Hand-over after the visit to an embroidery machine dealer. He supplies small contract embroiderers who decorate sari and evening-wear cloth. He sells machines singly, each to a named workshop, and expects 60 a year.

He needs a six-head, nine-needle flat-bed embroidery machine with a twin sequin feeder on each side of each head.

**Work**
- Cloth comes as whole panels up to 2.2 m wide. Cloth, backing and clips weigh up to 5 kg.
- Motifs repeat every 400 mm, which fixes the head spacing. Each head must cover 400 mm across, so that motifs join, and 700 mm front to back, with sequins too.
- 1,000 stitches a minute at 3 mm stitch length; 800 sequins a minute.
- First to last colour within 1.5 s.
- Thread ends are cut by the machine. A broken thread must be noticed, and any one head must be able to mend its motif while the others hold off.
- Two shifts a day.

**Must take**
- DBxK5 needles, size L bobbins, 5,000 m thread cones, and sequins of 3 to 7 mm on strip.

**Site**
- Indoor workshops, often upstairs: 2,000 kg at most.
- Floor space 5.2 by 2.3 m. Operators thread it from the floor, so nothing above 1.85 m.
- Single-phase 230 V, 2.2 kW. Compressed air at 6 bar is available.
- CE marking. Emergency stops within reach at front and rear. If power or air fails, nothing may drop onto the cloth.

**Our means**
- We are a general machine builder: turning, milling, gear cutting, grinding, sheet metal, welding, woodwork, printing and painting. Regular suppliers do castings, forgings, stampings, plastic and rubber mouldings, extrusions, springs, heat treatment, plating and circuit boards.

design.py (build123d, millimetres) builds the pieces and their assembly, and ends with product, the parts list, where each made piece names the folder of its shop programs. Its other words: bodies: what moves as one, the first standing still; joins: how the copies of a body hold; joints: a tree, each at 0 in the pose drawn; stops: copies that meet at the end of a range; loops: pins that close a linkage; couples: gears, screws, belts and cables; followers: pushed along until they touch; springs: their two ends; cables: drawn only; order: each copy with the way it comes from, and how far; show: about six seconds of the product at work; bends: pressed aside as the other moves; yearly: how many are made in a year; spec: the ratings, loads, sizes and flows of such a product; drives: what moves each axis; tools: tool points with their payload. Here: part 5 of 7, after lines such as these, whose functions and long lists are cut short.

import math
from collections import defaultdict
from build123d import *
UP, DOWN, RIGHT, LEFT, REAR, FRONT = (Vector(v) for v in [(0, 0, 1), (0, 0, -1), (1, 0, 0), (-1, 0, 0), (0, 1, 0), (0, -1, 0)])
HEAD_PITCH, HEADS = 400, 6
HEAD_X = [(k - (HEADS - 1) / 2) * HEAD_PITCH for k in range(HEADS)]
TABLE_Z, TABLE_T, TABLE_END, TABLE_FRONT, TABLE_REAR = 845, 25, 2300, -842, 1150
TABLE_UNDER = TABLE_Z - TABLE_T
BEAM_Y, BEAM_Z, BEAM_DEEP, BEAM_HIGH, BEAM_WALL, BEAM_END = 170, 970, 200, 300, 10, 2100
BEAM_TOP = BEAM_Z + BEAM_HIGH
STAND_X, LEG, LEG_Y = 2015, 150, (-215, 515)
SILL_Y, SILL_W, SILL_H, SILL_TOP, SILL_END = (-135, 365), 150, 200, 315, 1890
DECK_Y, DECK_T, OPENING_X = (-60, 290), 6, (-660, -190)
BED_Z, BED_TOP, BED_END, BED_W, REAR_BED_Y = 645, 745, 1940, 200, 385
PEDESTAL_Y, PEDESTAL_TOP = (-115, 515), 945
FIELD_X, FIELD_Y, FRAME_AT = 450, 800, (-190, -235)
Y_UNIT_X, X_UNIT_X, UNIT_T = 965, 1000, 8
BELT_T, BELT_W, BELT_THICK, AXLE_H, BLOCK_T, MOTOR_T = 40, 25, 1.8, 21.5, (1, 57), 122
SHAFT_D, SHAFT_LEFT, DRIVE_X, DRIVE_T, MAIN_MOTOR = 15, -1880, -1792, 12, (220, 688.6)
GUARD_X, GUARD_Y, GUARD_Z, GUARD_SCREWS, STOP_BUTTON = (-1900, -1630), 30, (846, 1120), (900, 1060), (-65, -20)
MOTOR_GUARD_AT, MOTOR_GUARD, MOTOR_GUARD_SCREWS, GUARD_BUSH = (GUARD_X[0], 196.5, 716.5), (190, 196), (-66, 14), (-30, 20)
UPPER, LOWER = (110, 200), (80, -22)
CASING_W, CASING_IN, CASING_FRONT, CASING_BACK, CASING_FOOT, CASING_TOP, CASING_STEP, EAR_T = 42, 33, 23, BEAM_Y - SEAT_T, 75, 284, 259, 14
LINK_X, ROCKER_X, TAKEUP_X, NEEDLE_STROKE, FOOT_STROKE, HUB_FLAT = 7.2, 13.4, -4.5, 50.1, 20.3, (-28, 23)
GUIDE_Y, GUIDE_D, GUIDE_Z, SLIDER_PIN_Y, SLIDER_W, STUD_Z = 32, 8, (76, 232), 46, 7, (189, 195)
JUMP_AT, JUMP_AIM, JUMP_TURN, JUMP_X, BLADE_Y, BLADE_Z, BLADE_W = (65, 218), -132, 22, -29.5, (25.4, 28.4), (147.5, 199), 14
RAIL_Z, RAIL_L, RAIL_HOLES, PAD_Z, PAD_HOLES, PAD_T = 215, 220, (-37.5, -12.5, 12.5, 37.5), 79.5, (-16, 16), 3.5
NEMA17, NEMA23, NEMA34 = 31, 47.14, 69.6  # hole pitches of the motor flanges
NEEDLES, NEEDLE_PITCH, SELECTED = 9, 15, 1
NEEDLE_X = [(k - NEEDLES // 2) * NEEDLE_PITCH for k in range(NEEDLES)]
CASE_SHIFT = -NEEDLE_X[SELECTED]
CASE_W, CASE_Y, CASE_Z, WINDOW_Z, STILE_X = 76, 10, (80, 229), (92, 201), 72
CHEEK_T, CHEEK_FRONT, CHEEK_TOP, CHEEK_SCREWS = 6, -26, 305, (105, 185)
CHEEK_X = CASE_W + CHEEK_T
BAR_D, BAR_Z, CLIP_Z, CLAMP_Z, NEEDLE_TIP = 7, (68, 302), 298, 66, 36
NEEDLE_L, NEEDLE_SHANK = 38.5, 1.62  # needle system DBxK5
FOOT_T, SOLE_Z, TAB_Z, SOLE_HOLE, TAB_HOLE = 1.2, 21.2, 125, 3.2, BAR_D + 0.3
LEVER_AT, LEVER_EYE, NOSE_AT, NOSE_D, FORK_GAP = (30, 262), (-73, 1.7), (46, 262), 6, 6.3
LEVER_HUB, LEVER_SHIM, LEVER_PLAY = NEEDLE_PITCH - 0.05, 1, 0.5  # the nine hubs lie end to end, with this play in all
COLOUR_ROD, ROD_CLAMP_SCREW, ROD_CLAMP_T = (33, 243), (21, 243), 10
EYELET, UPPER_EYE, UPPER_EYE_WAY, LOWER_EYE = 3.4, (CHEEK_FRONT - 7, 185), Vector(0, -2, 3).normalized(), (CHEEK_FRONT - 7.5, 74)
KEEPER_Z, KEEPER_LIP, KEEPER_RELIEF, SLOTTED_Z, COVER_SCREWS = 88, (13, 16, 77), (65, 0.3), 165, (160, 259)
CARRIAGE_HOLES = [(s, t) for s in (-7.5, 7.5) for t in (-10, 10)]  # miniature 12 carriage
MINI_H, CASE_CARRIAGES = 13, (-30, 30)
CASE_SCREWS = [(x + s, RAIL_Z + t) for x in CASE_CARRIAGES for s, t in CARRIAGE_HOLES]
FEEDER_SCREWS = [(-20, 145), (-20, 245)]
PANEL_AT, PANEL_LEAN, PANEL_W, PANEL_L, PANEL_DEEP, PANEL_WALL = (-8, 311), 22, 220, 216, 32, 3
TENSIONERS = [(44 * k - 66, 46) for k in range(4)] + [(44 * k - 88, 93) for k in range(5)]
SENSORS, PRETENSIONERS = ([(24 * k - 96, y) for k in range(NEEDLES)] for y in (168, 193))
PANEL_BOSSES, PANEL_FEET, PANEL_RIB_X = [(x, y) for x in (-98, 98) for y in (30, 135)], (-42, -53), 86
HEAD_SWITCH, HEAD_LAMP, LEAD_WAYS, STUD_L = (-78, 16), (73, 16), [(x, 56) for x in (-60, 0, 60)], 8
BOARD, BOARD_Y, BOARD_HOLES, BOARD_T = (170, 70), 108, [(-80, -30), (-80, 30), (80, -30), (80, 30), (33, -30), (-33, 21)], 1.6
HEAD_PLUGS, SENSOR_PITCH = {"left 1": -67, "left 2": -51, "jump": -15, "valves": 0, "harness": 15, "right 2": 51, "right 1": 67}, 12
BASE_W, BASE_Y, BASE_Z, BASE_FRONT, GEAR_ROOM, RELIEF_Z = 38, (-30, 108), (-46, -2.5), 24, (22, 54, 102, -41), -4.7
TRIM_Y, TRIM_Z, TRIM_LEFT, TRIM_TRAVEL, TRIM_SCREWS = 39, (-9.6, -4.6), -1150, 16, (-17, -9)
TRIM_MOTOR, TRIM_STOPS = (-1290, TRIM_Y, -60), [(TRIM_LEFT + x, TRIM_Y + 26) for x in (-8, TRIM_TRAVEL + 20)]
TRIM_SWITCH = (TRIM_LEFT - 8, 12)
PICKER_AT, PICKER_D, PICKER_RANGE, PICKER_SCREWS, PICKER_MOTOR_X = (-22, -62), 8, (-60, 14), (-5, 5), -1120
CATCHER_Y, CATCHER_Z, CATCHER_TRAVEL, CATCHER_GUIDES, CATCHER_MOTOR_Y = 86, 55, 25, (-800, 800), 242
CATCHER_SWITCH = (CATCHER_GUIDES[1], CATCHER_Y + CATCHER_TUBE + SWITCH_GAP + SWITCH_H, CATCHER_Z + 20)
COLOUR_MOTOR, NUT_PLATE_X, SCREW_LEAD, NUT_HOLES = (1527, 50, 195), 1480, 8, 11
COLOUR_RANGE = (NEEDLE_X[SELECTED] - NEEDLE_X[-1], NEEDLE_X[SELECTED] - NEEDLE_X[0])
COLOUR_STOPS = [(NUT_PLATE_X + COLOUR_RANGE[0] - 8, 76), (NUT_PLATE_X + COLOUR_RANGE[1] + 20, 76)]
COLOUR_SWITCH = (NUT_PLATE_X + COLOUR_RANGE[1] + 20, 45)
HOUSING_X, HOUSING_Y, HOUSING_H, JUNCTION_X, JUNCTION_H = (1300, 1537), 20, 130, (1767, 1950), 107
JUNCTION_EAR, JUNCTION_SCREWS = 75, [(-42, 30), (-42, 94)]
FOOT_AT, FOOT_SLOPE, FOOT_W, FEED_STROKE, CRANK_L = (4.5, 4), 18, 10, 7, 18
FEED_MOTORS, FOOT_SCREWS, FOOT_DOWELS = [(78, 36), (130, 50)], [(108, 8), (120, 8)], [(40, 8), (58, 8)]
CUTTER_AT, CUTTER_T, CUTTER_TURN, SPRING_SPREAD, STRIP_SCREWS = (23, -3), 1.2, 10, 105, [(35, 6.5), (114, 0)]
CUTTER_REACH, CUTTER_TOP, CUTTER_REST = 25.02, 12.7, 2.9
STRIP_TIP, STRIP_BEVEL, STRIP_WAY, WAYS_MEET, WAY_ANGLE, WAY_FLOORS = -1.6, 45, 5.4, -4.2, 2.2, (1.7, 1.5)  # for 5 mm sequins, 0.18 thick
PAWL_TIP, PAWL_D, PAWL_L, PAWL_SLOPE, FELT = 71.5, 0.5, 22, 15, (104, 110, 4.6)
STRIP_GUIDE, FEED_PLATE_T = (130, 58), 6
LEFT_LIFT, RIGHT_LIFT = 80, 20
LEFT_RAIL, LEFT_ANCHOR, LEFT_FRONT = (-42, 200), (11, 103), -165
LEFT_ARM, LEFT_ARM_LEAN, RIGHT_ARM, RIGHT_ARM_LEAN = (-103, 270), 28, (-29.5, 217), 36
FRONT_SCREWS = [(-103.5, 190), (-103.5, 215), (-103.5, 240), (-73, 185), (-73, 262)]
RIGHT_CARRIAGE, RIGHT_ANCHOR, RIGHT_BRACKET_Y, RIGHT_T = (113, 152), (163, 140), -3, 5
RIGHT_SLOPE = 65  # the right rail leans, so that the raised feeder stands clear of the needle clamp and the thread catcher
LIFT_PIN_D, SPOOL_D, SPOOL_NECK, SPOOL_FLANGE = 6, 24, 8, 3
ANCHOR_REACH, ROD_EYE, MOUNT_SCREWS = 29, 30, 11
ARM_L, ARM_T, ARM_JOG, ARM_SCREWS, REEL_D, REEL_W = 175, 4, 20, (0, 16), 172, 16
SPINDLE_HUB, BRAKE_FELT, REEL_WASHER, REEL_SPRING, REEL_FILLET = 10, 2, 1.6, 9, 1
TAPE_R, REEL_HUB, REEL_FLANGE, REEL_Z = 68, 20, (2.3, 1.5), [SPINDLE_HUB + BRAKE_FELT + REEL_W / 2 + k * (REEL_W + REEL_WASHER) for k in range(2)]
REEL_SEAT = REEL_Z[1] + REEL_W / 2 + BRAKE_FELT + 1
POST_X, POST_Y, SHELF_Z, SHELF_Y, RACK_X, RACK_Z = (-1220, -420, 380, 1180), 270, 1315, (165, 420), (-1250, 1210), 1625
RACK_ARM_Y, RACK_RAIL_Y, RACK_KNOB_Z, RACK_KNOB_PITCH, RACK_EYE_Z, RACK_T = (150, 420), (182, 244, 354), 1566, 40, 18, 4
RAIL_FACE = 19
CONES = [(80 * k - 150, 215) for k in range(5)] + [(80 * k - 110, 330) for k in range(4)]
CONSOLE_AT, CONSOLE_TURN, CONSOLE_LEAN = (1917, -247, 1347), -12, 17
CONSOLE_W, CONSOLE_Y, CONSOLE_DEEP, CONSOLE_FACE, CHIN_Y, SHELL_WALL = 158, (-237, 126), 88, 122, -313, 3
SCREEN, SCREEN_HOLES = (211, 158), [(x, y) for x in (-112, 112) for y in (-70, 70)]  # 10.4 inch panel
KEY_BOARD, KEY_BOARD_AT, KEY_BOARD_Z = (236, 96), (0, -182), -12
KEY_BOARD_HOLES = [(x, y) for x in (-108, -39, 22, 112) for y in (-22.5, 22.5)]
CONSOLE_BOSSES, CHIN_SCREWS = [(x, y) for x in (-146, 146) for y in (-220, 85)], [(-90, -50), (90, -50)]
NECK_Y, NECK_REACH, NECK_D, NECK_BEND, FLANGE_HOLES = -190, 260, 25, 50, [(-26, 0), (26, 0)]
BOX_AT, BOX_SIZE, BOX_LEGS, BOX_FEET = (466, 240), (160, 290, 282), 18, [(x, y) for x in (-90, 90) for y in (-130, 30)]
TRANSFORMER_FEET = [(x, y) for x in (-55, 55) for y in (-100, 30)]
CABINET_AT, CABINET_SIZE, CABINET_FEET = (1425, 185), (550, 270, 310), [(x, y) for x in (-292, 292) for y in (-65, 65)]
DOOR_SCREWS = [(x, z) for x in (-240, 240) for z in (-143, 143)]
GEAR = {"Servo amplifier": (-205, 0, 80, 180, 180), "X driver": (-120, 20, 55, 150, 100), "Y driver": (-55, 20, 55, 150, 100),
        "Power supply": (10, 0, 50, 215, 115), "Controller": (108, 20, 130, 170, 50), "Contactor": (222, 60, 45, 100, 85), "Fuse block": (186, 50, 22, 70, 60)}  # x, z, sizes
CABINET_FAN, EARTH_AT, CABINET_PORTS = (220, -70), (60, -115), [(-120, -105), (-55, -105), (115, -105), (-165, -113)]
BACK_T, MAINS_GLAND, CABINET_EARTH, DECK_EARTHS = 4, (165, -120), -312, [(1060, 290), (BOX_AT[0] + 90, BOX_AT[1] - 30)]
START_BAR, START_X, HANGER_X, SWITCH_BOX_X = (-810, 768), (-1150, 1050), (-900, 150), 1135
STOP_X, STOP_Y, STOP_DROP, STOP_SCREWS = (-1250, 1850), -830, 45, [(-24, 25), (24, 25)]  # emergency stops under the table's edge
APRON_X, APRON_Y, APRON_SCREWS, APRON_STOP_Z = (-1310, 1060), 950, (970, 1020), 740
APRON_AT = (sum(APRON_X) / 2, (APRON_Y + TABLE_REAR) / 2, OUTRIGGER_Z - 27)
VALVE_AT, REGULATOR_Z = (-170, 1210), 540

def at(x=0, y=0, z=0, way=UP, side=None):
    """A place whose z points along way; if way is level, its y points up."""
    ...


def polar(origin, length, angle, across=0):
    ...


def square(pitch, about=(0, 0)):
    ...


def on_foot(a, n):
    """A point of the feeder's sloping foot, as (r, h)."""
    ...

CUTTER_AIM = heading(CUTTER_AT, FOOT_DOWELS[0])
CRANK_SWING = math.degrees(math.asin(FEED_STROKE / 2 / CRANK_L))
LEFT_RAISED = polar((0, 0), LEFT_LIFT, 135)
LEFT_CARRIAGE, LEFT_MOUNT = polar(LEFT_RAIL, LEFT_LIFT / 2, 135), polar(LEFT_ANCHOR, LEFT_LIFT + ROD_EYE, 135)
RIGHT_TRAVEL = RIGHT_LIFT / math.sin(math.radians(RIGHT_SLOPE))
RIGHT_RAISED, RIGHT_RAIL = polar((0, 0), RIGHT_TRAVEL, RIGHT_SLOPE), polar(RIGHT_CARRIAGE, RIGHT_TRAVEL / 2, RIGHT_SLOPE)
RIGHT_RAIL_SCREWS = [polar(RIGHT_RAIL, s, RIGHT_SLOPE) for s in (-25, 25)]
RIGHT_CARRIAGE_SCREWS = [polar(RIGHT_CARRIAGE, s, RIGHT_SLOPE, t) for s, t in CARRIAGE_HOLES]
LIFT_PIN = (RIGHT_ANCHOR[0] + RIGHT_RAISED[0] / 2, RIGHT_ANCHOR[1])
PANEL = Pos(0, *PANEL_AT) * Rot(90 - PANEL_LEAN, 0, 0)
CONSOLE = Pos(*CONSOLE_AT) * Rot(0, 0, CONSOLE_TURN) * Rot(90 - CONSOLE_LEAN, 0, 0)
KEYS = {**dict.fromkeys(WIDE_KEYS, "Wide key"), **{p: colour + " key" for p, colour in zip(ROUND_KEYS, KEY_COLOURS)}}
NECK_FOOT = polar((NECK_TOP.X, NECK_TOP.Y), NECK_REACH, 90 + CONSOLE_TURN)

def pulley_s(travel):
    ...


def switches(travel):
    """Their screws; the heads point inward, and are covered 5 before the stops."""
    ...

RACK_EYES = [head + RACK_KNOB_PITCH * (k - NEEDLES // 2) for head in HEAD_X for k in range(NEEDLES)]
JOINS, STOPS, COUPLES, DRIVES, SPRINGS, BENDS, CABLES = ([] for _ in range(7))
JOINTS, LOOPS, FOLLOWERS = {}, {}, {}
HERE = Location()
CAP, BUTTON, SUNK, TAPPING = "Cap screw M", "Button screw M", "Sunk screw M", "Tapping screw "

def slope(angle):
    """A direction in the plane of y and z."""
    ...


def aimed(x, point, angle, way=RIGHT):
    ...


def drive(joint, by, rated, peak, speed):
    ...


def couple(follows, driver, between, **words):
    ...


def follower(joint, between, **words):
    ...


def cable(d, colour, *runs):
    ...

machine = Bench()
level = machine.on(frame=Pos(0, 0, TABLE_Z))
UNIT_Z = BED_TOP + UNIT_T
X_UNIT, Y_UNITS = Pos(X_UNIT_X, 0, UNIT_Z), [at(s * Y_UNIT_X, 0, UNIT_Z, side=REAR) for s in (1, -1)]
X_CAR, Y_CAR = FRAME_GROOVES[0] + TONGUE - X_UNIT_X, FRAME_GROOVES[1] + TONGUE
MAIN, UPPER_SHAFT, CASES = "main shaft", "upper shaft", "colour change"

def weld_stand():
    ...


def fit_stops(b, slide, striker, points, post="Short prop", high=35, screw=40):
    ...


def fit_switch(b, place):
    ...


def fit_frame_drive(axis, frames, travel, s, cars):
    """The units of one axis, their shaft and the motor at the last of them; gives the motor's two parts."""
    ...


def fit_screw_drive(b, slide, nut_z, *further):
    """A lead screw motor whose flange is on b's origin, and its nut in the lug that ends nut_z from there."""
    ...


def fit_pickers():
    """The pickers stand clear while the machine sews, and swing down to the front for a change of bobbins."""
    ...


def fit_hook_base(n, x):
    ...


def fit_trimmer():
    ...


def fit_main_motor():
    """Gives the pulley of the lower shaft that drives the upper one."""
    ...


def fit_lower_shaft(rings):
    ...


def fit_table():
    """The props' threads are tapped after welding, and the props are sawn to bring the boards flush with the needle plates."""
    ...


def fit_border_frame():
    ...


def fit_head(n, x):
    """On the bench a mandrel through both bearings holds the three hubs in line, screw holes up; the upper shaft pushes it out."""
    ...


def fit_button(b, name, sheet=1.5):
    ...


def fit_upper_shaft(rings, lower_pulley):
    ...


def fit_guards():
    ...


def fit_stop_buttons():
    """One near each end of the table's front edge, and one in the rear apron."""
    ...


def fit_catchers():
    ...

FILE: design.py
def build_needle_case(c, n):
    """The case with its nine bars. The selected bar and foot follow their drivers; springs hold the idle ones up.

    The feeders stand where the two outer feet would; their ways are there for a head that runs without feeders."""
    b, footed, sewing = c.aside(), NEEDLE_X[1:-1], NEEDLE_X[SELECTED]
    for state, x in (("", sewing), ("idle ", footed[-1])):  # each idle bar and foot slides alone, and sews when it is selected
        c.joint("slide", state + "needles", (x, 0, STUD_Z[0]), UP, (-NEEDLE_STROKE, 0))
        c.joint("slide", state + "presser feet", (x, 0, TAB_Z), UP, (-FOOT_STROKE, 0))

    def row(name, place, move, body="needles", across=NEEDLE_X):
        return dict(zip(across, b.put([b.on("idle " * (x != sewing) + body).copy(name, Pos(x, 0) * place) for x in across], move)))

    def springs(name, seat, end, move, body, across):
        for x, spring in zip(across, b.fit(name, [Pos(x, 0, seat) for x in across], move)):
            b.spring(spring, (x, 0, seat), "idle " * (x != sewing) + body, (x, 0, end))
    case = b.fit("Needle case")
    cushion = b.fit("Bar cushion", Pos(0, 0, STUD_Z[1]), FRONT * 30, glue=case)
    feet = row("Presser foot", HERE, REAR * 30, "presser feet", footed)
    springs("Foot spring", WINDOW_Z[0], TAB_Z, FRONT * 30, "presser feet", footed)
    studs = row("Bar stud", Pos(0, 0, STUD_Z[0]), REAR * 30)
    follower("presser feet", [feet[sewing], f"Presser driver-{n}"], toward=1)
    follower("idle presser feet", [feet[footed[-1]], case], toward=1)
    follower("needles", [studs[sewing], f"Driver jaw-{n}"], pushed=True)
    follower("idle needles", [studs[footed[-1]], cushion], toward=1)
    bars = row("Needle bar", Pos(0, 0, BAR_Z[0]), UP * 170)
    row(f"{CAP}3x6", at(0, -BAR_D / 2 - 6, sum(STUD_Z) / 2, FRONT), FRONT * 20)
    springs("Bar spring", CASE_Z[1], CLIP_Z, UP * 80, "needles", NEEDLE_X)
    JOINS.extend([clip, bars[x], "snap"] for x, clip in row("E-clip 5", at(0, 0, CLIP_Z, side=REAR), FRONT * 20).items())
    row("Needle clamp", Pos(0, 0, CLAMP_Z), DOWN * 20)
    row("Needle", Pos(0, 0, NEEDLE_TIP), DOWN * 60)
    row("Set screw M3x6", at(0, -NEEDLE_SHANK / 2 - 6, CLAMP_Z + 5, FRONT), FRONT * 20)
    b.fit("Slotted plate", at(0, -CASE_Y, 0, FRONT), FRONT * 20)
    b.screws(BUTTON, 3, 6, [(s * STILE_X, -CASE_Y - 1.5, SLOTTED_Z) for s in (-1, 1)], FRONT)
    for name, x, way in (("Left cheek", -CHEEK_X, LEFT), ("Right cheek", CASE_W, RIGHT)):
        b.fit(name, at(x, way=RIGHT), way * 20)
        b.screws(SUNK, 4, 12, [(way.X * CHEEK_X, 0, z) for z in CHEEK_SCREWS], way)
    return b


def build_panel(c, n):
    p = c.aside(frame=PANEL)
    panel, b, back = p.fit("Tension panel"), p.aside(), -PANEL_DEEP - 2
    p.fit("Tensioner", [Pos(*centre) for centre in TENSIONERS], UP * 20)
    p.fit("Thread sensor", [Pos(*centre) for centre in SENSORS], UP * 20)
    p.fit("Pretensioner", [Pos(*centre) for centre in PRETENSIONERS], UP * 20)
    p.fit("Head switch", Pos(*HEAD_SWITCH), UP * 20, press=panel)  # switch and lamp snap in by wings on their cases
    p.fit("Head lamp", Pos(*HEAD_LAMP), UP * 20, press=panel)
    plate = b.fit("Panel back")
    b.fit("Panel rib", [at(s * PANEL_RIB_X, 0, back, RIGHT) for s in (-1, 1)], DOWN * 30, weld=plate)
    b.fit("Standoff", [Pos(x, BOARD_Y + y, back) for x, y in BOARD_HOLES], DOWN * 20, press=plate)
    b.fit("Lead bush", [at(*way, back, DOWN) for way in LEAD_WAYS], DOWN * 20, press=plate)
    b.fit("Head board", Pos(0, BOARD_Y, back + 8), UP * 20)
    b.screws(BUTTON, 3, 6, [(x, BOARD_Y + y, back + 8 + BOARD_T) for x, y in BOARD_HOLES])
    p.take(f"panel back {n}", b, DOWN * 30)
    p.screws(TAPPING, 2.9, 9.5, [(*boss, back) for boss in PANEL_BOSSES], DOWN)
    return p


def fit_feed_module(m, side, n):
    """Two motors, cranks and feed rods on the feed plate, in the frame (r, h); s is the plate's side of the strip."""
    s, tag = (1 if side == "Left" else -1), f"{side.lower()} %s {n}"
    face, inward, sloped = s * FOOT_W, DOWN * s, Pos(*FOOT_AT) * Rot(0, 0, FOOT_SLOPE)
    a, f, aim = m.on(frame=sloped), m.aside(frame=sloped), Vector(*polar((0, 0), 1, CRANK_SWING - 90))
    m.fit(f"{side} feed plate", Pos(0, 0, min(face, face + s * FEED_PLATE_T)))
    foot = f.fit("Feeder foot", Rot(-90, 0, 0))
    for motor, length, flank, floor in zip(FEED_MOTORS, ("Short", "Long"), (-1, 1), WAY_FLOORS):
        turning = a.on(a.joint("hinge", tag % f"{length.lower()} feed", motor, DOWN, (0, 2 * CRANK_SWING)))
        rod = a.joint("slide", tag % f"{length.lower()} rod", FOOT_DOWELS[0], LEFT, (0, FEED_STROKE))
        place = at(*on_foot(*motor), face + s * FEED_PLATE_T, inward)
        parts = m.unit(f"{side} feed motor", f"{side} feed shaft", turning.body, place, inward * -30)
        drive(turning.body, parts, *((0.3, 0.42) if s > 0 else (0.2, 0.28)), 1800)
        m.screws(CAP, 3, 10, [(*c, face) for c in square(NEMA17, on_foot(*motor))[:2]], inward)
        feed_crank = turning.fit("Feed crank", at(*motor, face - s * 0.5, inward, aim), inward * 30)
        turning.set_screws(3, 4, [(*motor, face - s * 3.5)], 5, -aim)
        if s > 0:
            turning.fit("Feed knob", Pos(*motor, 58), UP * 30)
            turning.set_screws(4, 8, [(*motor, 64.5)], 5, REAR)
        r = f.aside(rod)
        feed_rod = r.fit(f"{length} feed rod", Pos(0, 0, 1.3 * flank - 1.25))
        r.fit("Feed pawl", at(PAWL_TIP, floor + 0.05, flank * (2.55 + PAWL_D / 2), polar((0, 0), 1, PAWL_SLOPE)), UP * flank * 10, solder=feed_rod)  # soft solder, which leaves the wire its temper
        f.take(rod + " with its pawl", r, REAR * 30)
        couple(rod, turning.body, [feed_rod, feed_crank], ratio=FEED_STROKE / (2 * CRANK_SWING))  # a pin in a slot, so the stroke is a sine
    for dowel, length in zip(FOOT_DOWELS, (24, 20)):
        f.fit(f"Dowel 3x{length}", Pos(*dowel, -FOOT_W), UP * 30, press=foot)
    f.fit("Strip brake", HERE, FRONT * 20, glue=foot)
    f.fit("Strip plate", Rot(-90, 0, 0), FRONT * 20)
    f.screws(BUTTON, 3, 8, [(along, 0, -across) for along, across in STRIP_SCREWS], FRONT)
    cutter = f.joint("hinge", tag % "cutter", (*CUTTER_AT, FOOT_W), UP, (0, CUTTER_TURN))
    f.on(cutter).fit("Sequin cutter", Pos(*CUTTER_AT) * Rot(0, 0, CUTTER_REST - FOOT_SLOPE), UP * 30)
    coil = f.fit("Cutter spring", Pos(*CUTTER_AT, FOOT_W + 1.4) * Rot(0, 0, CUTTER_AIM), UP * 20)
    f.spring(coil, (*polar(FOOT_DOWELS[0], 0, CUTTER_AIM, -1.8), FOOT_W + 3.4), cutter, (*polar(CUTTER_AT, 11, CUTTER_AIM + SPRING_SPREAD, 2.4), FOOT_W + 0.7))
    f.fit("Cutter pin", Pos(*CUTTER_AT, FOOT_W), UP * 20, press=foot)
    m.take(tag % "foot", f, inward * 40)
    a.screws(CAP, 3, 25, [(*c, -face) for c in FOOT_SCREWS], inward)
    m.fit("Strip guide", at(*STRIP_GUIDE, face, inward), inward * 30)
    m.screws(CAP, 4, 25, [(*STRIP_GUIDE, -face)], inward)


def fit_reels(arm, outer, tag):
    """A spring of 8 N presses each reel on a felt washer, so that it stops with its tape; the PTFE washer lets one turn without the other."""
    arm.fit("Reel arm", HERE, UP * 10)
    arm.screws(SUNK, 4, 8, [(s, 0, ARM_T) for s in ARM_SCREWS])
    r = arm.on(frame=Pos(ARM_L, 0, ARM_JOG + ARM_T))
    r.fit("Reel spindle", HERE, UP * 20)
    r.screws(CAP, 4, 10, [(0, 0, -ARM_T)], DOWN)
    for name, length, z, (washer, t) in zip(("Reel", outer), ("short", "long"), REEL_Z, (("Brake felt", BRAKE_FELT), ("Reel washer", REEL_WASHER))):
        reel, rod = r.on(r.joint("hinge", tag % f"{length} reel", (0, 0, z), UP)), tag % f"{length} rod"
        r.fit(washer, Pos(0, 0, z - REEL_W / 2 - t), UP * 60)
        reel.fit("Sequin tape", Pos(0, 0, z - 2.5), "wound", linked=reel.fit(name, Pos(0, 0, z), UP * 60))
        COUPLES.append({"follows": reel.body, "drive": rod, "cable": True, "ratio": math.degrees(1 / TAPE_R)})  # its tape draws it on, and it stands while the rod goes back
    brake = {name: r.fit(name, Pos(0, 0, REEL_SEAT + z), UP * 30) for name, z in (("Brake felt", -BRAKE_FELT - 1), ("Shim ring", -1), ("Reel spring", 0), ("Collar", REEL_SPRING))}
    r.spring(brake["Reel spring"], (0, 0, REEL_SEAT), r.body, (0, 0, REEL_SEAT + REEL_SPRING))
    r.set_screws(4, 4, [(0, 0, REEL_SEAT + REEL_SPRING + 4)], 7.97, REAR)


def fit_cylinder(mount, side, rod_body, out):
    """The mount's z points up the cylinder and its y away from the plate; the rod stands out by out."""
    mount.fit("Cylinder mount", HERE, REAR * 30)
    mount.screws(CAP, 4, 25, [(s * MOUNT_SCREWS, 9, -5) for s in (-1, 1)], REAR)
    return mount.put([mount.copy(f"{side} cylinder", at(way=DOWN, side=LEFT)), mount.on(rod_body).copy(f"{side} piston rod", at(0, 0, -out, DOWN))], UP * (out + 45))


LEFT_MODULE, RIGHT_MODULE = at(NEEDLE_X[0], *LEFT_RAISED, LEFT), at(NEEDLE_X[-1] + RIGHT_RAISED[0], 0, RIGHT_LIFT, FRONT)
LEFT_BRACKET_X = -CHEEK_X - 6
LEFT_SIDE_X = LEFT_BRACKET_X - MINI_H
LEFT_CYLINDER_AT = at(LEFT_BRACKET_X - ANCHOR_REACH, *LEFT_MOUNT, slope(135), slope(45))
RIGHT_CYLINDER_AT = at(RIGHT_ANCHOR[0], FOOT_W - ANCHOR_REACH, RIGHT_ANCHOR[1] + ROD_EYE, UP, LEFT)
LEFT_ARM_AT, RIGHT_ARM_AT = aimed(LEFT_SIDE_X, LEFT_ARM, 90 + LEFT_ARM_LEAN), aimed(CHEEK_X + RIGHT_T, RIGHT_ARM, 90 + RIGHT_ARM_LEAN)


def build_left_feeder(c, n):
    x = LEFT_BRACKET_X
    b, g = c.aside(c.joint("slide", f"left lift {n}", (x, *LEFT_CARRIAGE), slope(135), (-LEFT_LIFT, 0))), c.aside()
    fit_feed_module(b.on(frame=LEFT_MODULE), "Left", n)
    b.fit("Left side plate", at(LEFT_SIDE_X - 5, way=RIGHT), UP * 150)
    b.fit("Left front plate", at(0, LEFT_FRONT, 0, FRONT), FRONT * 5, UP * 150)
    b.screws(SUNK, 3, 10, [(across, LEFT_FRONT - 5, z) for across, z in FRONT_SCREWS], FRONT)
    fit_reels(b.on(frame=LEFT_ARM_AT), "Reel", f"left %s {n}")
    g.fit("Left bracket", at(x, way=RIGHT))
    g.fit("Rod anchor", aimed(x, LEFT_ANCHOR, 135, LEFT), LEFT * 20)
    g.screws(SUNK, 4, 12, [(-CHEEK_X, *LEFT_ANCHOR)], RIGHT)
    g.fit("Left lift rail", aimed(x, LEFT_RAIL, 135, LEFT), LEFT * 20)
    g.screws(CAP, 3, 8, [(x - 3.5, *polar(LEFT_RAIL, s, 135)) for s in (-50, 0, 50)], LEFT)
    g.on(b.body).fit("Left lift carriage", aimed(x, LEFT_CARRIAGE, 135, LEFT), slope(135) * 50)
    b.take(f"left bracket {n}", g, REAR * 120)
    b.screws(CAP, 3, 8, [(LEFT_SIDE_X - 5, *polar(LEFT_CARRIAGE, s, 135, t)) for s, t in CARRIAGE_HOLES], LEFT)
    drive(b.body, fit_cylinder(b.on(frame=LEFT_CYLINDER_AT), "Left", CASES, LEFT_LIFT), 100, 100, 150)
    return b


def build_right_feeder(c, n):
    def on_plate(point, y=FOOT_W):
        return point[0], y, point[1]

    (run, rise), rod_end = polar((0, 0), 1, RIGHT_SLOPE), on_plate(RIGHT_ANCHOR, FOOT_W - ANCHOR_REACH)
    way = Vector(run, 0, rise)
    b = c.aside(c.joint("slide", f"right lift {n}", on_plate(RIGHT_CARRIAGE), way, (-RIGHT_TRAVEL, 0)))
    g, piston = b.on(CASES), b.on(c.joint("slide", f"right piston {n}", rod_end, UP, (-RIGHT_LIFT, 0)))
    c.pin(piston.body, b.body, on_plate(LIFT_PIN, rod_end[1] + SPOOL_NECK), REAR, slot=RIGHT)
    fit_feed_module(b.on(frame=RIGHT_MODULE), "Right", n)
    b.fit("Right lift rail", at(*on_plate(RIGHT_RAIL), FRONT, way), FRONT * 20)
    b.screws(CAP, 3, 8, [on_plate(p, FOOT_W - 3.5) for p in RIGHT_RAIL_SCREWS], FRONT)
    g.fit("Right lift carriage", at(*on_plate(RIGHT_CARRIAGE), FRONT, way), way * 80)
    g.fit("Right bracket", HERE, FRONT * 40)
    g.screws(CAP, 3, 8, [on_plate(p, RIGHT_BRACKET_Y - RIGHT_T) for p in RIGHT_CARRIAGE_SCREWS], FRONT)
    drive(b.body, fit_cylinder(g.on(frame=RIGHT_CYLINDER_AT), "Right", piston.body, 0), 80, 80, 150)
    piston.fit("Lift spool", Pos(*rod_end), DOWN * 14, FRONT * 30)
    b.fit("Lift pin", at(*on_plate(LIFT_PIN), FRONT), RIGHT * 60)
    b.screws(SUNK, 4, 12, [on_plate(LIFT_PIN, FOOT_W + FEED_PLATE_T)], REAR)
    fit_reels(g.on(frame=RIGHT_ARM_AT), "Pale reel", f"right %s {n}")
    return b


def hang_case(n, x):
    c = machine.on(CASES, Pos(x + CASE_SHIFT, 0, TABLE_Z))
    c.fit("Keeper strip", HERE, UP * 8, FRONT * 60)
    c.take(f"needle case {n}", build_needle_case(c, n), FRONT * 100)
    c.screws(CAP, 3, 20, [(s, 3 - CASE_Y, z) for s, z in CASE_SCREWS], FRONT)
    c.screws(CAP, 3, 25, [(s * STILE_X, -CASE_Y, KEEPER_Z) for s in (-1, 1)], FRONT)
    return c


def eyed(b, name, place, eyes, way):
    """A piece with ceramic eyelets glued into its thread holes; gives the bench and the piece."""
    e = b.aside(frame=place)
    piece = e.fit(name)
    e.fit("Eyelet", [at(*eye, way=way) for eye in eyes], way * 6, glue=piece)
    return e, piece


def dress_case(c, n):
    for k, needle in enumerate(NEEDLE_X):  # the selected lever's fork takes the rocker's nose; the others straddle the lock rail
        pivot = (needle - NEEDLE_PITCH / 2, *LEVER_AT)
        hinge = c.joint("hinge", "take-up" if k == SELECTED else ("odd", "even")[k % 2] + " idle take-ups", pivot, RIGHT)  # each swings alone, by 50 degrees
        bench, lever = eyed(c.on(hinge), "Takeup lever", at(*pivot, RIGHT), [(*LEVER_EYE, 1.5)], UP)
        c.take(f"take-up lever {k + 1} of head {n}", bench, FRONT * 16, UP * 70)
        follower(hinge, [lever, f"Takeup rocker-{n}" if k == SELECTED else f"Lock rail-{n}"], pushed=True)
    c.fit("Shim ring", at(-CASE_W, *LEVER_AT, RIGHT), UP * 70)
    collar = LEVER_SHIM + NEEDLES * LEVER_HUB + LEVER_PLAY - CASE_W  # set by a feeler gauge, with the nylon levers conditioned to room air
    c.fit("Collar", at(collar, *LEVER_AT, RIGHT), UP * 70)
    c.fit("Takeup shaft", at(-CHEEK_X, *LEVER_AT, RIGHT), RIGHT * 170)
    c.set_screws(3, 8, [(CASE_W + CHEEK_T / 2, *LEVER_AT)], 8, REAR, REAR * 8, UP * 200)
    c.set_screws(4, 4, [(collar + 4, *LEVER_AT)], 8)
    edges = [s * (CASE_W + CHEEK_T / 2) for s in (-1, 1)]
    for name, eye, way in (("Lower cover", LOWER_EYE, UP), ("Upper cover", UPPER_EYE, UPPER_EYE_WAY)):
        c.take(f"{name.lower()} {n}", eyed(c, name, HERE, [(x, *eye) for x in NEEDLE_X], way)[0], FRONT * 50)
    c.screws(BUTTON, 3, 6, [(s, CHEEK_FRONT - 1, z) for s in edges for z in COVER_SCREWS], FRONT)
    c.take(f"tension panel {n}", build_panel(c, n), UP * 60)
    c.on(frame=PANEL).screws(CAP, 3, 8, [(s, 2, z) for s in edges for z in PANEL_FEET], REAR)
    c.take(f"left feeder {n}", build_left_feeder(c, n), FRONT * 150)
    c.screws(BUTTON, 4, 12, [(LEFT_BRACKET_X, *p) for p in FEEDER_SCREWS], LEFT, LEFT * 45, FRONT * 300)
    c.take(f"right feeder {n}", build_right_feeder(c, n), RIGHT * 10, FRONT * 150)
    c.screws(CAP, 4, 10, [(CHEEK_X + RIGHT_T, *p) for p in FEEDER_SCREWS], RIGHT, RIGHT * 25, FRONT * 250)


def fit_colour_drive():
    (x, y, z), ledge = COLOUR_MOTOR, machine.on(frame=Pos(0, 0, BEAM_Z))
    c = level.on(level.joint("slide", CASES, (HEAD_X[-1], CASING_FRONT, RAIL_Z), RIGHT, COLOUR_RANGE))
    cheeks, collars = [head + CASE_SHIFT + CHEEK_X for head in HEAD_X], [NUT_PLATE_X - 4, NUT_PLATE_X + 16]
    fit_switch(ledge, at(*COLOUR_SWITCH, side=LEFT))
    lug = c.fit("Colour lug", at(NUT_PLATE_X, y, z, RIGHT), FRONT * 100)
    fit_stops(ledge, CASES, lug, COLOUR_STOPS, "Long prop", 75, 90)
    fit_screw_drive(level.on(frame=at(x + 6, y, z, LEFT)), CASES, x + 6 - NUT_PLATE_X - 12)
    c.fit("Collar", [at(s - 4, *COLOUR_ROD, RIGHT) for s in collars], UP * 30)
    c.fit("Rod clamp", [at(s, *COLOUR_ROD, RIGHT) for s in cheeks], RIGHT * 30)
    c.screws(CAP, 4, 16, [(s + ROD_CLAMP_T, *ROD_CLAMP_SCREW) for s in cheeks], RIGHT)
    c.fit("Colour rod", at(NUT_PLATE_X + 24, *COLOUR_ROD, LEFT), RIGHT * 2600)
    c.set_screws(4, 4, [(s, *COLOUR_ROD) for s in collars + [s + ROD_CLAMP_T / 2 for s in cheeks]], 8)
    middle, face, high = sum(HOUSING_X) / 2, HOUSING_Y - 1.5, BEAM_Z + HOUSING_H / 2
    machine.fit("Name plate", at(middle - 10, face, high, FRONT), FRONT * 20, glue=machine.fit("Colour housing", at(middle, face, high, REAR), FRONT * 180))
    level.screws(BUTTON, 3, 6, [(x + 3, face, z + h) for h in (-55, 10)], FRONT)
    ledge.fit("Junction block", Pos(sum(JUNCTION_X) / 2, 100), UP * 60)
    ledge.screws(BUTTON, 4, 8, [(sum(JUNCTION_X) / 2 + s, 100, 2) for s in (-70, 70)])
    ledge.fit("Junction cover", Pos(JUNCTION_X[0], 0), FRONT * 180)
    ledge.screws(BUTTON, 4, 8, [(s, 33, 1.5) for s in (JUNCTION_X[0] + 20, JUNCTION_X[1] - 30)])
    ledge.screws(BUTTON, 4, 8, [(JUNCTION_X[0] + s, BEAM_Y - 1.5, h) for s, h in JUNCTION_SCREWS], FRONT)


def fit_air():
    valves = [x + VALVE_AT[0] for x in HEAD_X]
    machine.fit("Lift valves", [at(x, BEAM_Y, VALVE_AT[1], FRONT) for x in valves], FRONT * 60)
    machine.screws(BUTTON, 4, 8, [(x + s, BEAM_Y - 2, VALVE_AT[1]) for x in valves for s in (-32, 32)], FRONT)
    r = machine.on(frame=at(STAND_X, LEG_Y[1] + LEG / 2, REGULATOR_Z, REAR))
    r.fit("Air regulator", HERE, UP * 30)
    r.screws(CAP, 5, 10, [(s, 0, 3) for s in (-32, 32)])

def fit_rack():
    m, colours = machine, ("Black", "White", "Red", "Teal", "Yellow", "White", "Green", "Teal", "Tall")
    m.fit("Stud M10x70", [Pos(x, POST_Y, BEAM_TOP + 60) for x in POST_X], UP * 20)
    m.fit("Shelf spacer", [Pos(x, POST_Y, BEAM_TOP) for x in POST_X], UP * 70)
    shelf = m.fit("Cone shelf", Pos(0, 0, SHELF_Z), UP * 70)
    m.fit("Rack post", [Pos(x, POST_Y, SHELF_Z) for x in POST_X], UP * 30)
    spots = [Pos(head + x, y, SHELF_Z) for head in HEAD_X for x, y in CONES]
    m.fit("Spool pin", spots, UP * 20)
    JOINS.extend([cone, shelf, "rests"] for cone in m.put([m.copy(colours[k % NEEDLES] + " cone", spot) for k, spot in enumerate(spots)], UP * 100))
    m.fit("Rack arm", [at(x, 0, RACK_Z + 10, REAR) for x in POST_X], UP * 30)
    m.screws(CAP, 6, 30, [(x, POST_Y, RACK_Z + 20) for x in POST_X])
    rails = [m.fit("Tensioner rail", Pos(0, RACK_RAIL_Y[0], RACK_Z), FRONT * 60)] + m.fit("Eye rail", [Pos(0, y, RACK_Z) for y in RACK_RAIL_Y[1:]], RIGHT * 2500)
    for rail, y in zip(rails, RACK_RAIL_Y):
        m.fit("Eyelet", [at(x, y - RAIL_FACE, RACK_Z - RACK_EYE_Z, FRONT) for x in RACK_EYES], FRONT * 6, glue=rail)
    m.screws(BUTTON, 4, 10, [(x, y, RACK_Z - RACK_T) for x in POST_X for y in RACK_RAIL_Y], DOWN)
    m.fit("Rack tensioner", [at(x, RACK_RAIL_Y[0] - RAIL_FACE, RACK_KNOB_Z, FRONT) for x in RACK_EYES], FRONT * 20)


def fit_console():
    foot = machine.on(frame=Pos(*NECK_FOOT, BEAM_Z) * Rot(0, 0, CONSOLE_TURN))
    neck, c = machine.aside(), machine.aside(frame=CONSOLE)
    tube = neck.fit("Console neck", foot.frame * at(0, 0, 6, side=FRONT))
    neck.fit("Neck flange", foot.frame, DOWN * 20, weld=tube)
    neck.on(frame=CONSOLE).fit("Neck flange", Pos(0, NECK_Y, -CONSOLE_DEEP - 9), UP * 20, weld=tube)
    machine.take("console neck", neck, UP * 30)
    foot.screws(CAP, 6, 16, [(*p, 6) for p in FLANGE_HOLES])
    c.fit("Console shell")
    c.fit("Disk drive", Pos(0, CONSOLE_Y[0] - 29, -CONSOLE_DEEP), DOWN * 90, press=c.fit("Console chin", HERE, FRONT * 30))  # it snaps in by tabs behind its bezel
    c.screws(TAPPING, 2.9, 9.5, [(x, CONSOLE_Y[0] + SHELL_WALL, z) for x, z in CHIN_SCREWS], REAR)
    c.fit("Display", HERE, DOWN * 100)
    c.screws(TAPPING, 2.9, 9.5, [(*p, -14) for p in SCREEN_HOLES], DOWN)
    k = c.aside(frame=Pos(0, 0, KEY_BOARD_Z))
    board = k.fit("Key board", Pos(*KEY_BOARD_AT, -BOARD_T))
    keys = [k.copy(name, Pos(*p)) for p, name in KEYS.items()]
    JOINS.extend([key, board, "solder"] for key in k.put(keys, UP * 20))
    c.take("key board", k, DOWN * 100)
    k.screws(TAPPING, 2.9, 9.5, [(KEY_BOARD_AT[0] + x, KEY_BOARD_AT[1] + y, -BOARD_T) for x, y in KEY_BOARD_HOLES], DOWN)
    b = c.aside(frame=Pos(0, 0, -CONSOLE_DEEP))
    back = b.fit("Console back")
    b.fit("Clinch nut M6", [Pos(x, NECK_Y) for x, _ in FLANGE_HOLES], UP * 10, press=back)
    b.fit("Lead bush", at(0, NECK_Y + 50, -3, DOWN), DOWN * 20, press=back)
    c.take("console back", b, DOWN * 20)
    c.screws(TAPPING, 2.9, 9.5, [(*p, -CONSOLE_DEEP - 3) for p in CONSOLE_BOSSES], DOWN)
    machine.on(frame=CONSOLE).take("console", c, UP * 50)
    machine.on(frame=CONSOLE).screws(CAP, 6, 16, [(x, NECK_Y, -CONSOLE_DEEP - 9) for x, _ in FLANGE_HOLES], DOWN, FRONT * 40)


DECK_TOP = SILL_TOP + DECK_T
CABINET_BACK = at(CABINET_AT[0], CABINET_AT[1] + CABINET_SIZE[1] / 2, DECK_TOP + 4 + CABINET_SIZE[2] / 2, FRONT)


def fit_earth(b, point, screw, side=REAR, *further):
    b.fit("Earth lug", at(*point, side=side), UP * 20)
    b.screws(BUTTON, 4, screw, [Vector(point) + UP], UP, *further)


def fit_boxes():
    deck, (w, deep, high) = machine.on(frame=Pos(*BOX_AT, DECK_TOP)), BOX_SIZE
    deck.fit("Transformer", HERE, UP * 20, REAR * 450)
    deck.screws(CAP, 6, 10, [(*p, 3) for p in TRANSFORMER_FEET])
    b, top = deck.aside(), high + BOX_LEGS
    sides = b.fit("Box side", [at(s * (w / 2 - 1.5), 0, top / 2, RIGHT * s) for s in (-1, 1)])
    rear = b.fit("Box end", at(0, deep / 2, top - high / 2, FRONT), REAR * 30, weld=sides)
    deck.take("transformer box", b, REAR * 400)
    for s, end in ((1, rear), (-1, deck.fit("Box end", at(0, -deep / 2, top - high / 2, REAR), FRONT * 350, weld=sides))):
        deck.fit("Clinch nut M3", at(0, s * (deep / 2 - 11), top - 1.5, DOWN), DOWN * 5, FRONT * s * 20, UP * 15, press=end)
    deck.screws(CAP, 6, 10, [(*p, 1.5) for p in BOX_FEET])
    deck.fit("Box lid", at(0, 0, top + 1.5, DOWN), REAR * 400)
    deck.screws(BUTTON, 3, 6, [(0, s * (deep / 2 - 11), top + 1.5) for s in (-1, 1)])
    deck, (w, deep, high) = machine.on(frame=Pos(*CABINET_AT, DECK_TOP)), CABINET_SIZE
    c, g = deck.aside(), machine.aside(frame=CABINET_BACK)
    shell = c.fit("Cabinet shell", at(0, -deep / 2, 4 + high / 2, REAR))
    floor, roof = c.fit("Cabinet end", [at(0, 0.75, 4), at(0, 0.75, 4 + high, DOWN, LEFT)], REAR * 300, weld=shell)
    for x, z in DOOR_SCREWS:
        c.fit("Clinch nut M4", at(x, deep / 2 - 2, 4 + high / 2 + z, FRONT), FRONT * 10, DOWN * z / 3, REAR * 60, press=roof if z > 0 else floor)
    c.fit("Cabinet foot", [Pos(0, y) for _, y in CABINET_FEET[:2]], DOWN * 20, weld=floor)
    fit_button(c.on(frame=at(w / 2, 100 - deep / 2, 64 + high / 2, RIGHT)), "Main switch")
    g.fit("Cable bush", [at(*p, -BACK_T, DOWN) for p in CABINET_PORTS], DOWN * 20, press=g.fit("Cabinet back"))
    g.fit("Mains gland", at(*MAINS_GLAND, -BACK_T, DOWN), DOWN * 20)
    fit_earth(g, EARTH_AT, 5, LEFT)
    fit_earth(c, (CABINET_EARTH, CABINET_FEET[1][1], 4), 5)
    g.put([g.copy(name, at(x, z, side=REAR)) for name, (x, z, *_) in GEAR.items()] + [g.copy("Cabinet fan", Pos(*CABINET_FAN))], UP * 30)
    g.screws(BUTTON, 4, 6, [(x, z + s * (h / 2 + 8), 2) for x, z, _, h, _ in GEAR.values() for s in (-1, 1)])
    g.screws(CAP, 4, 30, [(*p, 25) for p in square(71.5, CABINET_FAN)[:2]])
    deck.take("cabinet", c, REAR * 450)
    deck.screws(CAP, 6, 10, [(*p, 4) for p in CABINET_FEET])
    deck.take("control gear", g, REAR * 350)
    machine.on(frame=CABINET_BACK).screws(BUTTON, 4, 10, [(*p, -BACK_T) for p in DOOR_SCREWS], DOWN)
    for p, over in zip(DECK_EARTHS, (0, 1.5)):
        fit_earth(machine, (*p, DECK_TOP + over), 8, REAR, UP * 15, REAR * 400)


PAIR, EARTH, HOSE = ((-1.25, "black"), (1.25, "red")), "#9cc020", "#2850c0"


def stretched(start, end):
    """A straight run of thread between two guides."""
    way = (Vector(end[1]) - Vector(start[1])).normalized()
    return [[body, [round(c, 2) for c in Vector(point) + way * s], [round(c, 4) for c in way]] for (body, point), s in ((start, 1), (end, -1))]


def wire_head(c, n, x):
    """Leads, hoses, sequin tapes and threads of one head; c is its needle case."""
    h, panel, left, right = level.on(frame=Pos(x, 0)), c.on(frame=PANEL), c.on(f"left lift {n}"), c.on(f"right lift {n}")
    valve_x, valve_z = VALVE_AT[0], VALVE_AT[1] - TABLE_Z

    def plug(name):
        across = HEAD_PLUGS[name]
        way, up = min(LEAD_WAYS, key=lambda way: abs(way[0] - across))
        through = way + (across - way) / 3.5
        return panel.via((across, BOARD_Y - 30, -18), ((across + through) / 2, up + 6, -18), (through, up, -28), (through, up, -38), (through, up, -55))
    for k, colour in enumerate(("black", "white")):
        r, z = on_foot(*FEED_MOTORS[k])
        cable(4, colour, plug(f"left {k + 1}"), panel.via((-PANEL_RIB_X, 52, -72 - 6 * k)), c.via((-120, 50 + 8 * k, 318), (-150 - 12 * k, 10, 280), (-170 - 12 * k, -20, 200)), left.on(frame=LEFT_MODULE).via((r - 10, z - 40, 85), (r, z - 36, 52), (r, z - 21.2, 48)))
        cable(4, colour, plug(f"right {k + 1}"), panel.via((PANEL_RIB_X, 56, -76 - 6 * k)), c.via((130, 85 + 8 * k, 310), (145 + 30 * k, 82, 200)), right.on(frame=RIGHT_MODULE).via((r, z + 45, -48), (r, z + 21.2, -42)))
    for side, arm, module, out in (("left", left.on(frame=LEFT_ARM_AT), left.on(frame=LEFT_MODULE), 80), ("right", c.on(frame=RIGHT_ARM_AT), right.on(frame=RIGHT_MODULE), 195)):
        for length, z, way in zip(("short", "long"), REEL_Z, (-4, 4)):
            (r, up), (wound, free) = STRIP_GUIDE, [(*polar((ARM_L, 0), TAPE_R, out, ahead), ARM_JOG + ARM_T + z) for ahead in (0, 60)]
            cable(1.5, "#b08a3c", arm.on(f"{side} {length} reel {n}").via(wound), arm.via(free), module.via((r + 22, up + 110, 4), (r + 6, up + 2, way), (r + 2, up - 5, way)),
                  module.on(f"{side} {length} rod {n}").via((*on_foot(127, 2.2), way)))
    for k, colour in enumerate((HOSE, "#d83028")):
        port = left.on(frame=LEFT_CYLINDER_AT * Pos(0, 0, 5 + k * (LEFT_LIFT + 36)))
        cable(4, colour, h.via((valve_x - 16, 140, valve_z + 20 * k - 10), (valve_x - 20, 90, valve_z + 20 * k - 20), (valve_x + 5, 0, 255 + 45 * k)), port.via((0, 42, 2), (0, 18, 0)))
        port = c.on(frame=RIGHT_CYLINDER_AT * Pos(0, 0, 5 + k * (RIGHT_LIFT + 36)))
        cable(4, colour, h.via((valve_x + 16, 140, valve_z + 20 * k - 10), (valve_x + 45, 122, valve_z + 15 * k - 15), (150, 125, 345 + 12 * k), (250 + 8 * k, 60, 320)), port.via((-45 + 15 * k, 25, 45), (-12, 38, 5), (0, 18, 0)))
    cable(3, "black", plug("jump"), h.via((-40, 105, 325), (-88, 88, 275), (-100, 74, 235), (-CASING_W - 50, *JUMP_AT), (-CASING_W - 34, *JUMP_AT)))
    cable(4, "grey", plug("valves"), h.via((-40, 112, 334), (valve_x + 20, 150, 318), (valve_x, 155, valve_z - 22)))
    lane = 200 + 8 * n
    cable(6, "black", plug("harness"), h.via((55, 115, 385), (45, 150, 432), (55, 190, 436), (100, lane, 430)),
          machine.taut((x + 300, lane, BEAM_TOP + 4), (BEAM_END, lane, BEAM_TOP + 5), (BEAM_END + 20, lane, BEAM_TOP - 20), (BEAM_END + 20, lane, 1090),
                      (BEAM_END + 15, 130, 1020 + 7 * n), (1945, 79 + 7 * n, 1005), (sum(JUNCTION_X) / 2 + 60, 76 + 7 * n, 1000)))
    for (across, up), pin, deep in ((HEAD_SWITCH, -79, 12), (HEAD_LAMP, 79, 10)):
        for s, colour in PAIR:
            cable(1.2, colour, panel.via((across + s, up, -deep), (across + s, up + 8, -19), (pin * 1.08 + s, 60, -16), (pin, BOARD_Y - 18 + s, -14), (pin, BOARD_Y - 14 + s, -24)))
    for k, (sensor, pre) in enumerate(zip(SENSORS, PRETENSIONERS)):
        cable(1.5, "grey", panel.via((*sensor, -STUD_L), (sensor[0], sensor[1] - 6, -15), (SENSOR_PITCH * (k - NEEDLES // 2), BOARD_Y + 30, -18)))
        eye, (cone_x, cone_y), needle = x + RACK_KNOB_PITCH * (k - NEEDLES // 2), sorted(CONES)[k], NEEDLE_X[k]
        rails = [(eye, y - RAIL_FACE + RACK_T / 2, RACK_Z - RACK_EYE_Z) for y in RACK_RAIL_Y[::-1] if y < cone_y + 40]
        lever = c.on("take-up" if k == SELECTED else None).via((needle - 4.5, LEVER_AT[0] + LEVER_EYE[0], LEVER_AT[1] + LEVER_EYE[1]))
        path = (machine.via((x + cone_x, cone_y + 20, SHELF_Z + 108), (eye, rails[0][1] + 4, rails[0][2]), (eye, rails[-1][1] - 4, rails[0][2]), (eye + 4, rails[-1][1] - 9, RACK_KNOB_Z))
                + panel.via((pre[0] + 4, pre[1], 6), (sorted(TENSIONERS)[k][0] + 4, sorted(TENSIONERS)[k][1], 4.5)) + c.via((needle, -30, CHEEK_TOP + 3), (needle, -33, 187))
                + lever + c.via((needle - 2, -38, 183), (needle, LOWER_EYE[0], LOWER_EYE[1] + 1)))
        cable(0.4, "white", *map(stretched, path, path[1:]))


def wire_machine():
    """Each lead leaves the cabinet by a bush in its back and runs behind the rear uprights."""
    m, g, taken = machine, machine.on(frame=CABINET_BACK), defaultdict(int)

    def terminal(name):
        x, z, _, h, deep = GEAR[name]
        taken[name] += 1
        z += (6.5 if name == "Controller" else 8) * taken[name] - h / 2 + 5
        return g.via((x, z, deep + 10), (x, z - 8, deep + 28 + 3 * taken[name]))

    def outward(name, port):
        """From a terminal through a bush, to the lead's own lane behind the stand."""
        taken[port] += 1
        x, z = polar(CABINET_PORTS[port], 9, 360 * taken[port] / (5, 6, 11, 8)[port])
        lane = (440 + 9 * taken[port], BED_Z + 3 + 12 * port)
        inside = terminal(name) + g.via((GEAR[name][0], -125, GEAR[name][4] + 20)) if name else []
        return inside + g.via((x, z, 25), (x, z, -20)) + m.via((CABINET_AT[0] + x, lane[0], 440)), lane

    def lead(d, name, port, x, *points):
        start, lane = outward(name, port)
        way = math.copysign(70, x - CABINET_AT[0] - CABINET_PORTS[port][0])
        along = [(s, *lane) for s in (CABINET_AT[0] + CABINET_PORTS[port][0] + way, x - way)] if abs(x - CABINET_AT[0] - CABINET_PORTS[port][0]) > 200 else []
        cable(d, "black", start, m.taut(*along, (x, lane[0], BED_Z - 15), *[(x, 320, BED_Z - 15)] * (points[0][1] < 300), *points))
    switch = CABINET_SIZE[0] / 2 - 26
    start, _ = outward(None, 0)
    cable(8, "grey", g.via((switch, 54, 170), (225, 20, 175), (185, -105, 175), *[(*MAINS_GLAND, z) for z in (80, 10, -35)]), m.via((1590, 500, 335), (1570, 640, 60), (1540, 800, 5), (1500, 1100, 5)))
    earth, (stand, box) = (EARTH_AT[0] - 16, EARTH_AT[1], 2.2), [Vector(x, y + 16, DECK_TOP + z) for (x, y), z in zip(DECK_EARTHS, (2.2, 3.7))]
    cable(3, EARTH, g.via((*MAINS_GLAND, 10), (150, -128, 45), (40, -132, 35), (25, -118, 8), earth))
    cable(3, EARTH, g.via(earth, (20, -122, 10), (-30, -132, 45), (-95, -120, 50)), start[:-1], m.via((1250, 375, 350), (1080, 350, 330), stand))
    for end in (box, Vector(CABINET_AT[0] + CABINET_EARTH, CABINET_AT[1] + CABINET_FEET[1][1] + 16, DECK_TOP + 6.2)):
        cable(3, EARTH, m.taut(stand, stand + (0, 15, 4), (end.X + 20, stand.Y + 18, DECK_TOP + 8), end + (12, 22, 3), end))
    for x, z in ((DRIVE_X + 130, MAIN_MOTOR[1] - 55), (DRIVE_X + 195, MAIN_MOTOR[1] - 42.5)):
        lead(7, "Servo amplifier", 0, x, (x, 260, 600), (x, MAIN_MOTOR[0], z))
    for name, x in (("Contactor", BOX_AT[0] - 20), ("X driver", BOX_AT[0] + 20)):
        start, _ = outward(name, 0)
        cable(7, "black", start, m.taut((1200, 470, 310), (x + 100, 470, 310), (x, 440, DECK_TOP + 8), (x, 400, DECK_TOP + 8), (x, 360, DECK_TOP + 8), (x, BOX_AT[1] + 40, DECK_TOP + 30)))
    x = X_UNIT_X + pulley_s(FIELD_X)
    lead(8, "X driver", 1, x - 120, (x - 120, 460, 760), (x - 30, 340, 780), (x, MOTOR_T + 159, UNIT_Z + AXLE_H))
    x = -Y_UNIT_X - MOTOR_T - 130
    lead(8, "Y driver", 1, x, (x, 900, 690), (x, pulley_s(FIELD_Y) - 43, UNIT_Z + AXLE_H))
    x = TRIM_MOTOR[0] - 45
    lead(5, "Controller", 1, x, (x, 220, 660), (x, 125, 770), (x, TRIM_Y + 28, TABLE_Z + TRIM_MOTOR[2]))
    x, y = TRIM_SWITCH
    lead(3, "Controller", 3, x - 40, (x - 40, 200, 660), (x - 40, 112, 750), (x - 40, 60, 752), (x - 30, y, 751), (x - 6, y, 751))
    y, z = PICKER_AT[0], TABLE_Z + PICKER_AT[1]
    lead(4, "Controller", 3, x - 55, (x - 55, 200, 660), (x - 55, 112, 750), (x - 55, 60, 753), (x - 55, 10, 756), (x - 35, y, z), (PICKER_MOTOR_X - 34, y, z))
    for x in STOP_X:
        lead(4, "Contactor", 3, x, (x, -130, BED_Z - 15), (x, -260, TABLE_UNDER - 12), (x, STOP_Y + 130, TABLE_UNDER - 12), *[(x, STOP_Y + y, TABLE_UNDER - STOP_DROP) for y in (50, 20)])
    x = APRON_AT[0]
    lead(4, "Contactor", 3, x, (x, APRON_Y - 60, APRON_STOP_Z - 20), (x, APRON_Y + 60, APRON_STOP_Z), (x, TABLE_REAR - 20, APRON_STOP_Z))
    x, bush = GUARD_X[0] + 8, m.on(frame=at(*MOTOR_GUARD_AT, RIGHT))
    lead(4, "Contactor", 1, x - 30, (x - 30, 200, 700), *(bush.point((*GUARD_BUSH, z)) for z in (-12, 10)), (x + 6, 150, 770), (x + 6, 140, 820),
         (x + 6, 125, 880), (x + 6, 70, 940), (x + 25, 45, 960), (sum(GUARD_X) / 2 + STOP_BUTTON[0] - 11, 45, sum(GUARD_Z) / 2 + STOP_BUTTON[1]))

    def over_pedestal(d, name, port, x, *points):
        lead(d, name, port, 1900, (1920, 620, 690), (x, 605, 760), (x, 555, 785), (x, PEDESTAL_Y[1] + 18, 815), (x, PEDESTAL_Y[1] + 18, 860), *points)
    over_pedestal(5, "Controller", 1, 1960, (1950, 520, 960), (1880, 385, 1000), (200, 385, 1000), (40, 380, 950), (5, 360, 905), (0, CATCHER_MOTOR_Y + 78, TABLE_Z + CATCHER_Z))
    x, y, z = level.point(CATCHER_SWITCH)
    over_pedestal(3, "Controller", 3, 1972, (1962, 520, 965), (1885, 392, 992), (x + 150, 385, 985), (x + 40, 365, 958), (x + 30, 200, 955), (x + 28, y - 4, z), (x + 8, y - 6, z - 9))
    block_x, wall_x, (motor_x, motor_y, motor_z) = sum(JUNCTION_X) / 2, JUNCTION_X[0], level.point(COLOUR_MOTOR)
    on_ledge = [[(s, y, BEAM_Z + 4) for s in (JUNCTION_X[1], wall_x + 40, wall_x - 40, wall_x - 100)] for y in (160, 152)]
    ends = [(5, "Controller", 1, on_ledge[0] + [(motor_x + 60, 130, 1000), (motor_x + 50, 100, motor_z), (motor_x + 50, motor_y + 28, motor_z)]),
            (3, "Controller", 3, on_ledge[1] + [(s, y, BEAM_Z + 4) for s, y in ((motor_x + 40, 152), (motor_x - 20, 150), (motor_x - 28, 100))] + [(COLOUR_SWITCH[0] - 11, COLOUR_SWITCH[1] + 8, BEAM_Z + 6)]),
            (8, "Contactor", 2, [(block_x + 65, 150, 995), (block_x + 30, 125, 995)]), (5, "Controller", 3, [(block_x + 40, 155, 1008), (block_x, 125, 1005)])]
    for k, (d, name, port, end) in enumerate(ends):
        x, z = 2005 + 14 * k, 980 + 9 * k
        over_pedestal(d, name, port, x, (x + 25, 520, 970), (2125, 385, z), (2125, 170, z), (2040, 150, z), *end)
    over_pedestal(5, "Controller", 2, 2070, (2090, 520, 970), (2140, 385, 1010), (2135, 100, 1030), *(m.on(frame=CONSOLE).point((0, NECK_Y + 50 + y, z)) for y, z in ((0, -150), (0, -88), (20, -45), (80, -26))))
    cable(3, "grey", m.on(frame=CONSOLE).via((60, -60, -24), (60, -100, -26), (60, KEY_BOARD_AT[1] + 42, KEY_BOARD_Z - BOARD_T)))
    cable(3, "grey", m.on(frame=CONSOLE).via((-30, -60, -28), (-20, -170, -45), (0, CONSOLE_Y[0] + 10, -50), (0, CONSOLE_Y[0] - 16, -50)))
    x = HEAD_X[-1] + BASE_W + 12
    lead(4, "Controller", 2, x, (x, 220, 660), (x, 120, 770), (x, LOWER[0], TABLE_Z + LOWER[1] - 18))
    for frame, travel in ((X_UNIT, FIELD_X), (Y_UNITS[0], FIELD_Y), (Y_UNITS[1], FIELD_Y)):
        for (s, t), head in zip(switches(travel), (9, -9)):
            (x, y, z), end = (m.on(frame=frame).point((s + head, t - out, 6)) for out in (35, 8))
            across = 1075 + s / 50 if frame is X_UNIT else max(x, 1040) if x > 0 else -915
            way_there = [(across, 200, 660), (across, 105, 755), (across, y + 10, 752), (across + 30, y - 10, 800), (x - 25, y - 10, 800)] if frame is X_UNIT else [(across, min(y, APRON_Y - 70), 660)]
            lead(3, "Controller", 2, way_there[0][0], *way_there, (x, y, z), end)
    air = LEG_Y[1] + LEG / 2 + 26
    lead(3, "Controller", 2, 1890, (1910, air - 20, 630), (STAND_X - 20, air, 628), (STAND_X, air, REGULATOR_Z + 62))
    cable(8, HOSE, m.via((STAND_X + 22, air, REGULATOR_Z), (STAND_X + 70, air + 5, REGULATOR_Z - 10), (2150, 700, 300), (2160, 880, 20), (2160, 980, 5), (2160, 1100, 5)))
    tops = [Vector(x + VALVE_AT[0], BEAM_Y - 12, VALVE_AT[1] + 22) for x in HEAD_X]
    cable(6, HOSE, m.via((STAND_X - 22, air, REGULATOR_Z), (1955, air + 5, REGULATOR_Z + 15), (1945, 625, 690), (1985, 605, 760), (1985, 555, 785), (1985, PEDESTAL_Y[1] + 18, 815), (1985, PEDESTAL_Y[1] + 18, 860), (1975, 520, 965)),
          m.taut((1900, 385, 1020), (1310, 378, 1240), (1290, 368, BEAM_TOP + 4), (1280, 330, BEAM_TOP + 6), (1270, 200, BEAM_TOP + 14), (1255, 163, BEAM_TOP), (1220, 160, BEAM_TOP - 14),
                 tops[-1] + (45, 2, 24), tops[-1] + (14, 0, 16), tops[-1] + (10, 0, 0)))
    for left, right in zip(tops, tops[1:]):
        cable(6, HOSE, m.taut(left + (10, 0, 0), left + (14, 0, 16), left + (45, 2, 24), right + (-45, 2, 24), right + (-14, 0, 16), right + (-10, 0, 0)))
    start, lane = outward("Controller", 2)
    cable(4, "white", start, m.taut((1610, *lane), (1860, *lane), (1885, 470, 620), (1885, -100, 620)), m.via((1900, -450, 700), (1850, -740, 680), (1560, -790, 640), (1300, -780, 700), (SWITCH_BOX_X + 56, -780, START_BAR[1])))
    for name, z in (("Power supply", 61), ("Contactor", 67)):
        cable(5, "black", g.via((switch, z, 170), (switch - 25, z, 168)), terminal(name)[::-1])
    for d, first, second in ((7, "Contactor", "Servo amplifier"), (7, "X driver", "Y driver"), (8, "Power supply", "Fuse block"), (4, "Fuse block", "Controller"), (8, "Fuse block", "Contactor"),
                             (6, "Contactor", "Controller"), (4, "Controller", "Servo amplifier"), (4, "Controller", "X driver"), (4, "Controller", "Y driver")):
        cable(d, "grey", terminal(first), g.via(((GEAR[first][0] + GEAR[second][0]) / 2, 4 * (taken[first] + taken[second]) - 30, 215)), terminal(second)[::-1])
    for s, colour in PAIR:
        cable(2, colour, terminal("Fuse block"), g.via((185 + s, -90, 80), (CABINET_FAN[0] - 30 + s, CABINET_FAN[1] - 38, 25)))


weld_stand()
fit_boxes()
drive("frame X", fit_frame_drive("X", [X_UNIT], FIELD_X, X_CAR, ["X carriage"]), 300, 470, 500)
drive("frame Y", fit_frame_drive("Y", Y_UNITS, FIELD_Y, Y_CAR, ["frame Y", "left Y carriage"]), 300, 470, 500)
fit_pickers()
lower_rings = [ring for n, x in enumerate(HEAD_X, 1) for ring in fit_hook_base(n, x)]
fit_trimmer()
fit_lower_shaft(lower_rings)
second_pulley = fit_main_motor()
fit_table()
fit_border_frame()
fit_catchers()
fit_upper_shaft([ring for n, x in enumerate(HEAD_X, 1) for ring in fit_head(n, x)], second_pulley)
fit_guards()
fit_stop_buttons()
fit_air()
cases = [hang_case(n, x) for n, x in enumerate(HEAD_X, 1)]
fit_colour_drive()
for number, (case, head_x) in enumerate(zip(cases, HEAD_X), 1):
    dress_case(case, number)
    wire_head(case, number, head_x)
JOINTS[f"right lift {HEADS}"]["after"] = {"frame X": FIELD_X / 2}  # with the frame at the left, this feeder stands over its side bar
fit_rack()
fit_console()
wire_machine()


# ==== Materials, finishes and bought units
STEEL, SHEET, STAINLESS, FREE_CUTTING = "mild steel S235", "steel DC01", "stainless steel 304", "free-cutting steel 11SMnPb30"
ALLOY, SHEET_ALLOY, EXTRUDED = "aluminium 6061-T6", "aluminium 5052-H32", "aluminium 6063-T6"
TOUGH, SHAFTING, ACETAL, SINTERED = "alloy steel 42CrMo4", "hardened shaft steel", "acetal (POM)", "sintered bronze SINT-A50, oil-soaked"
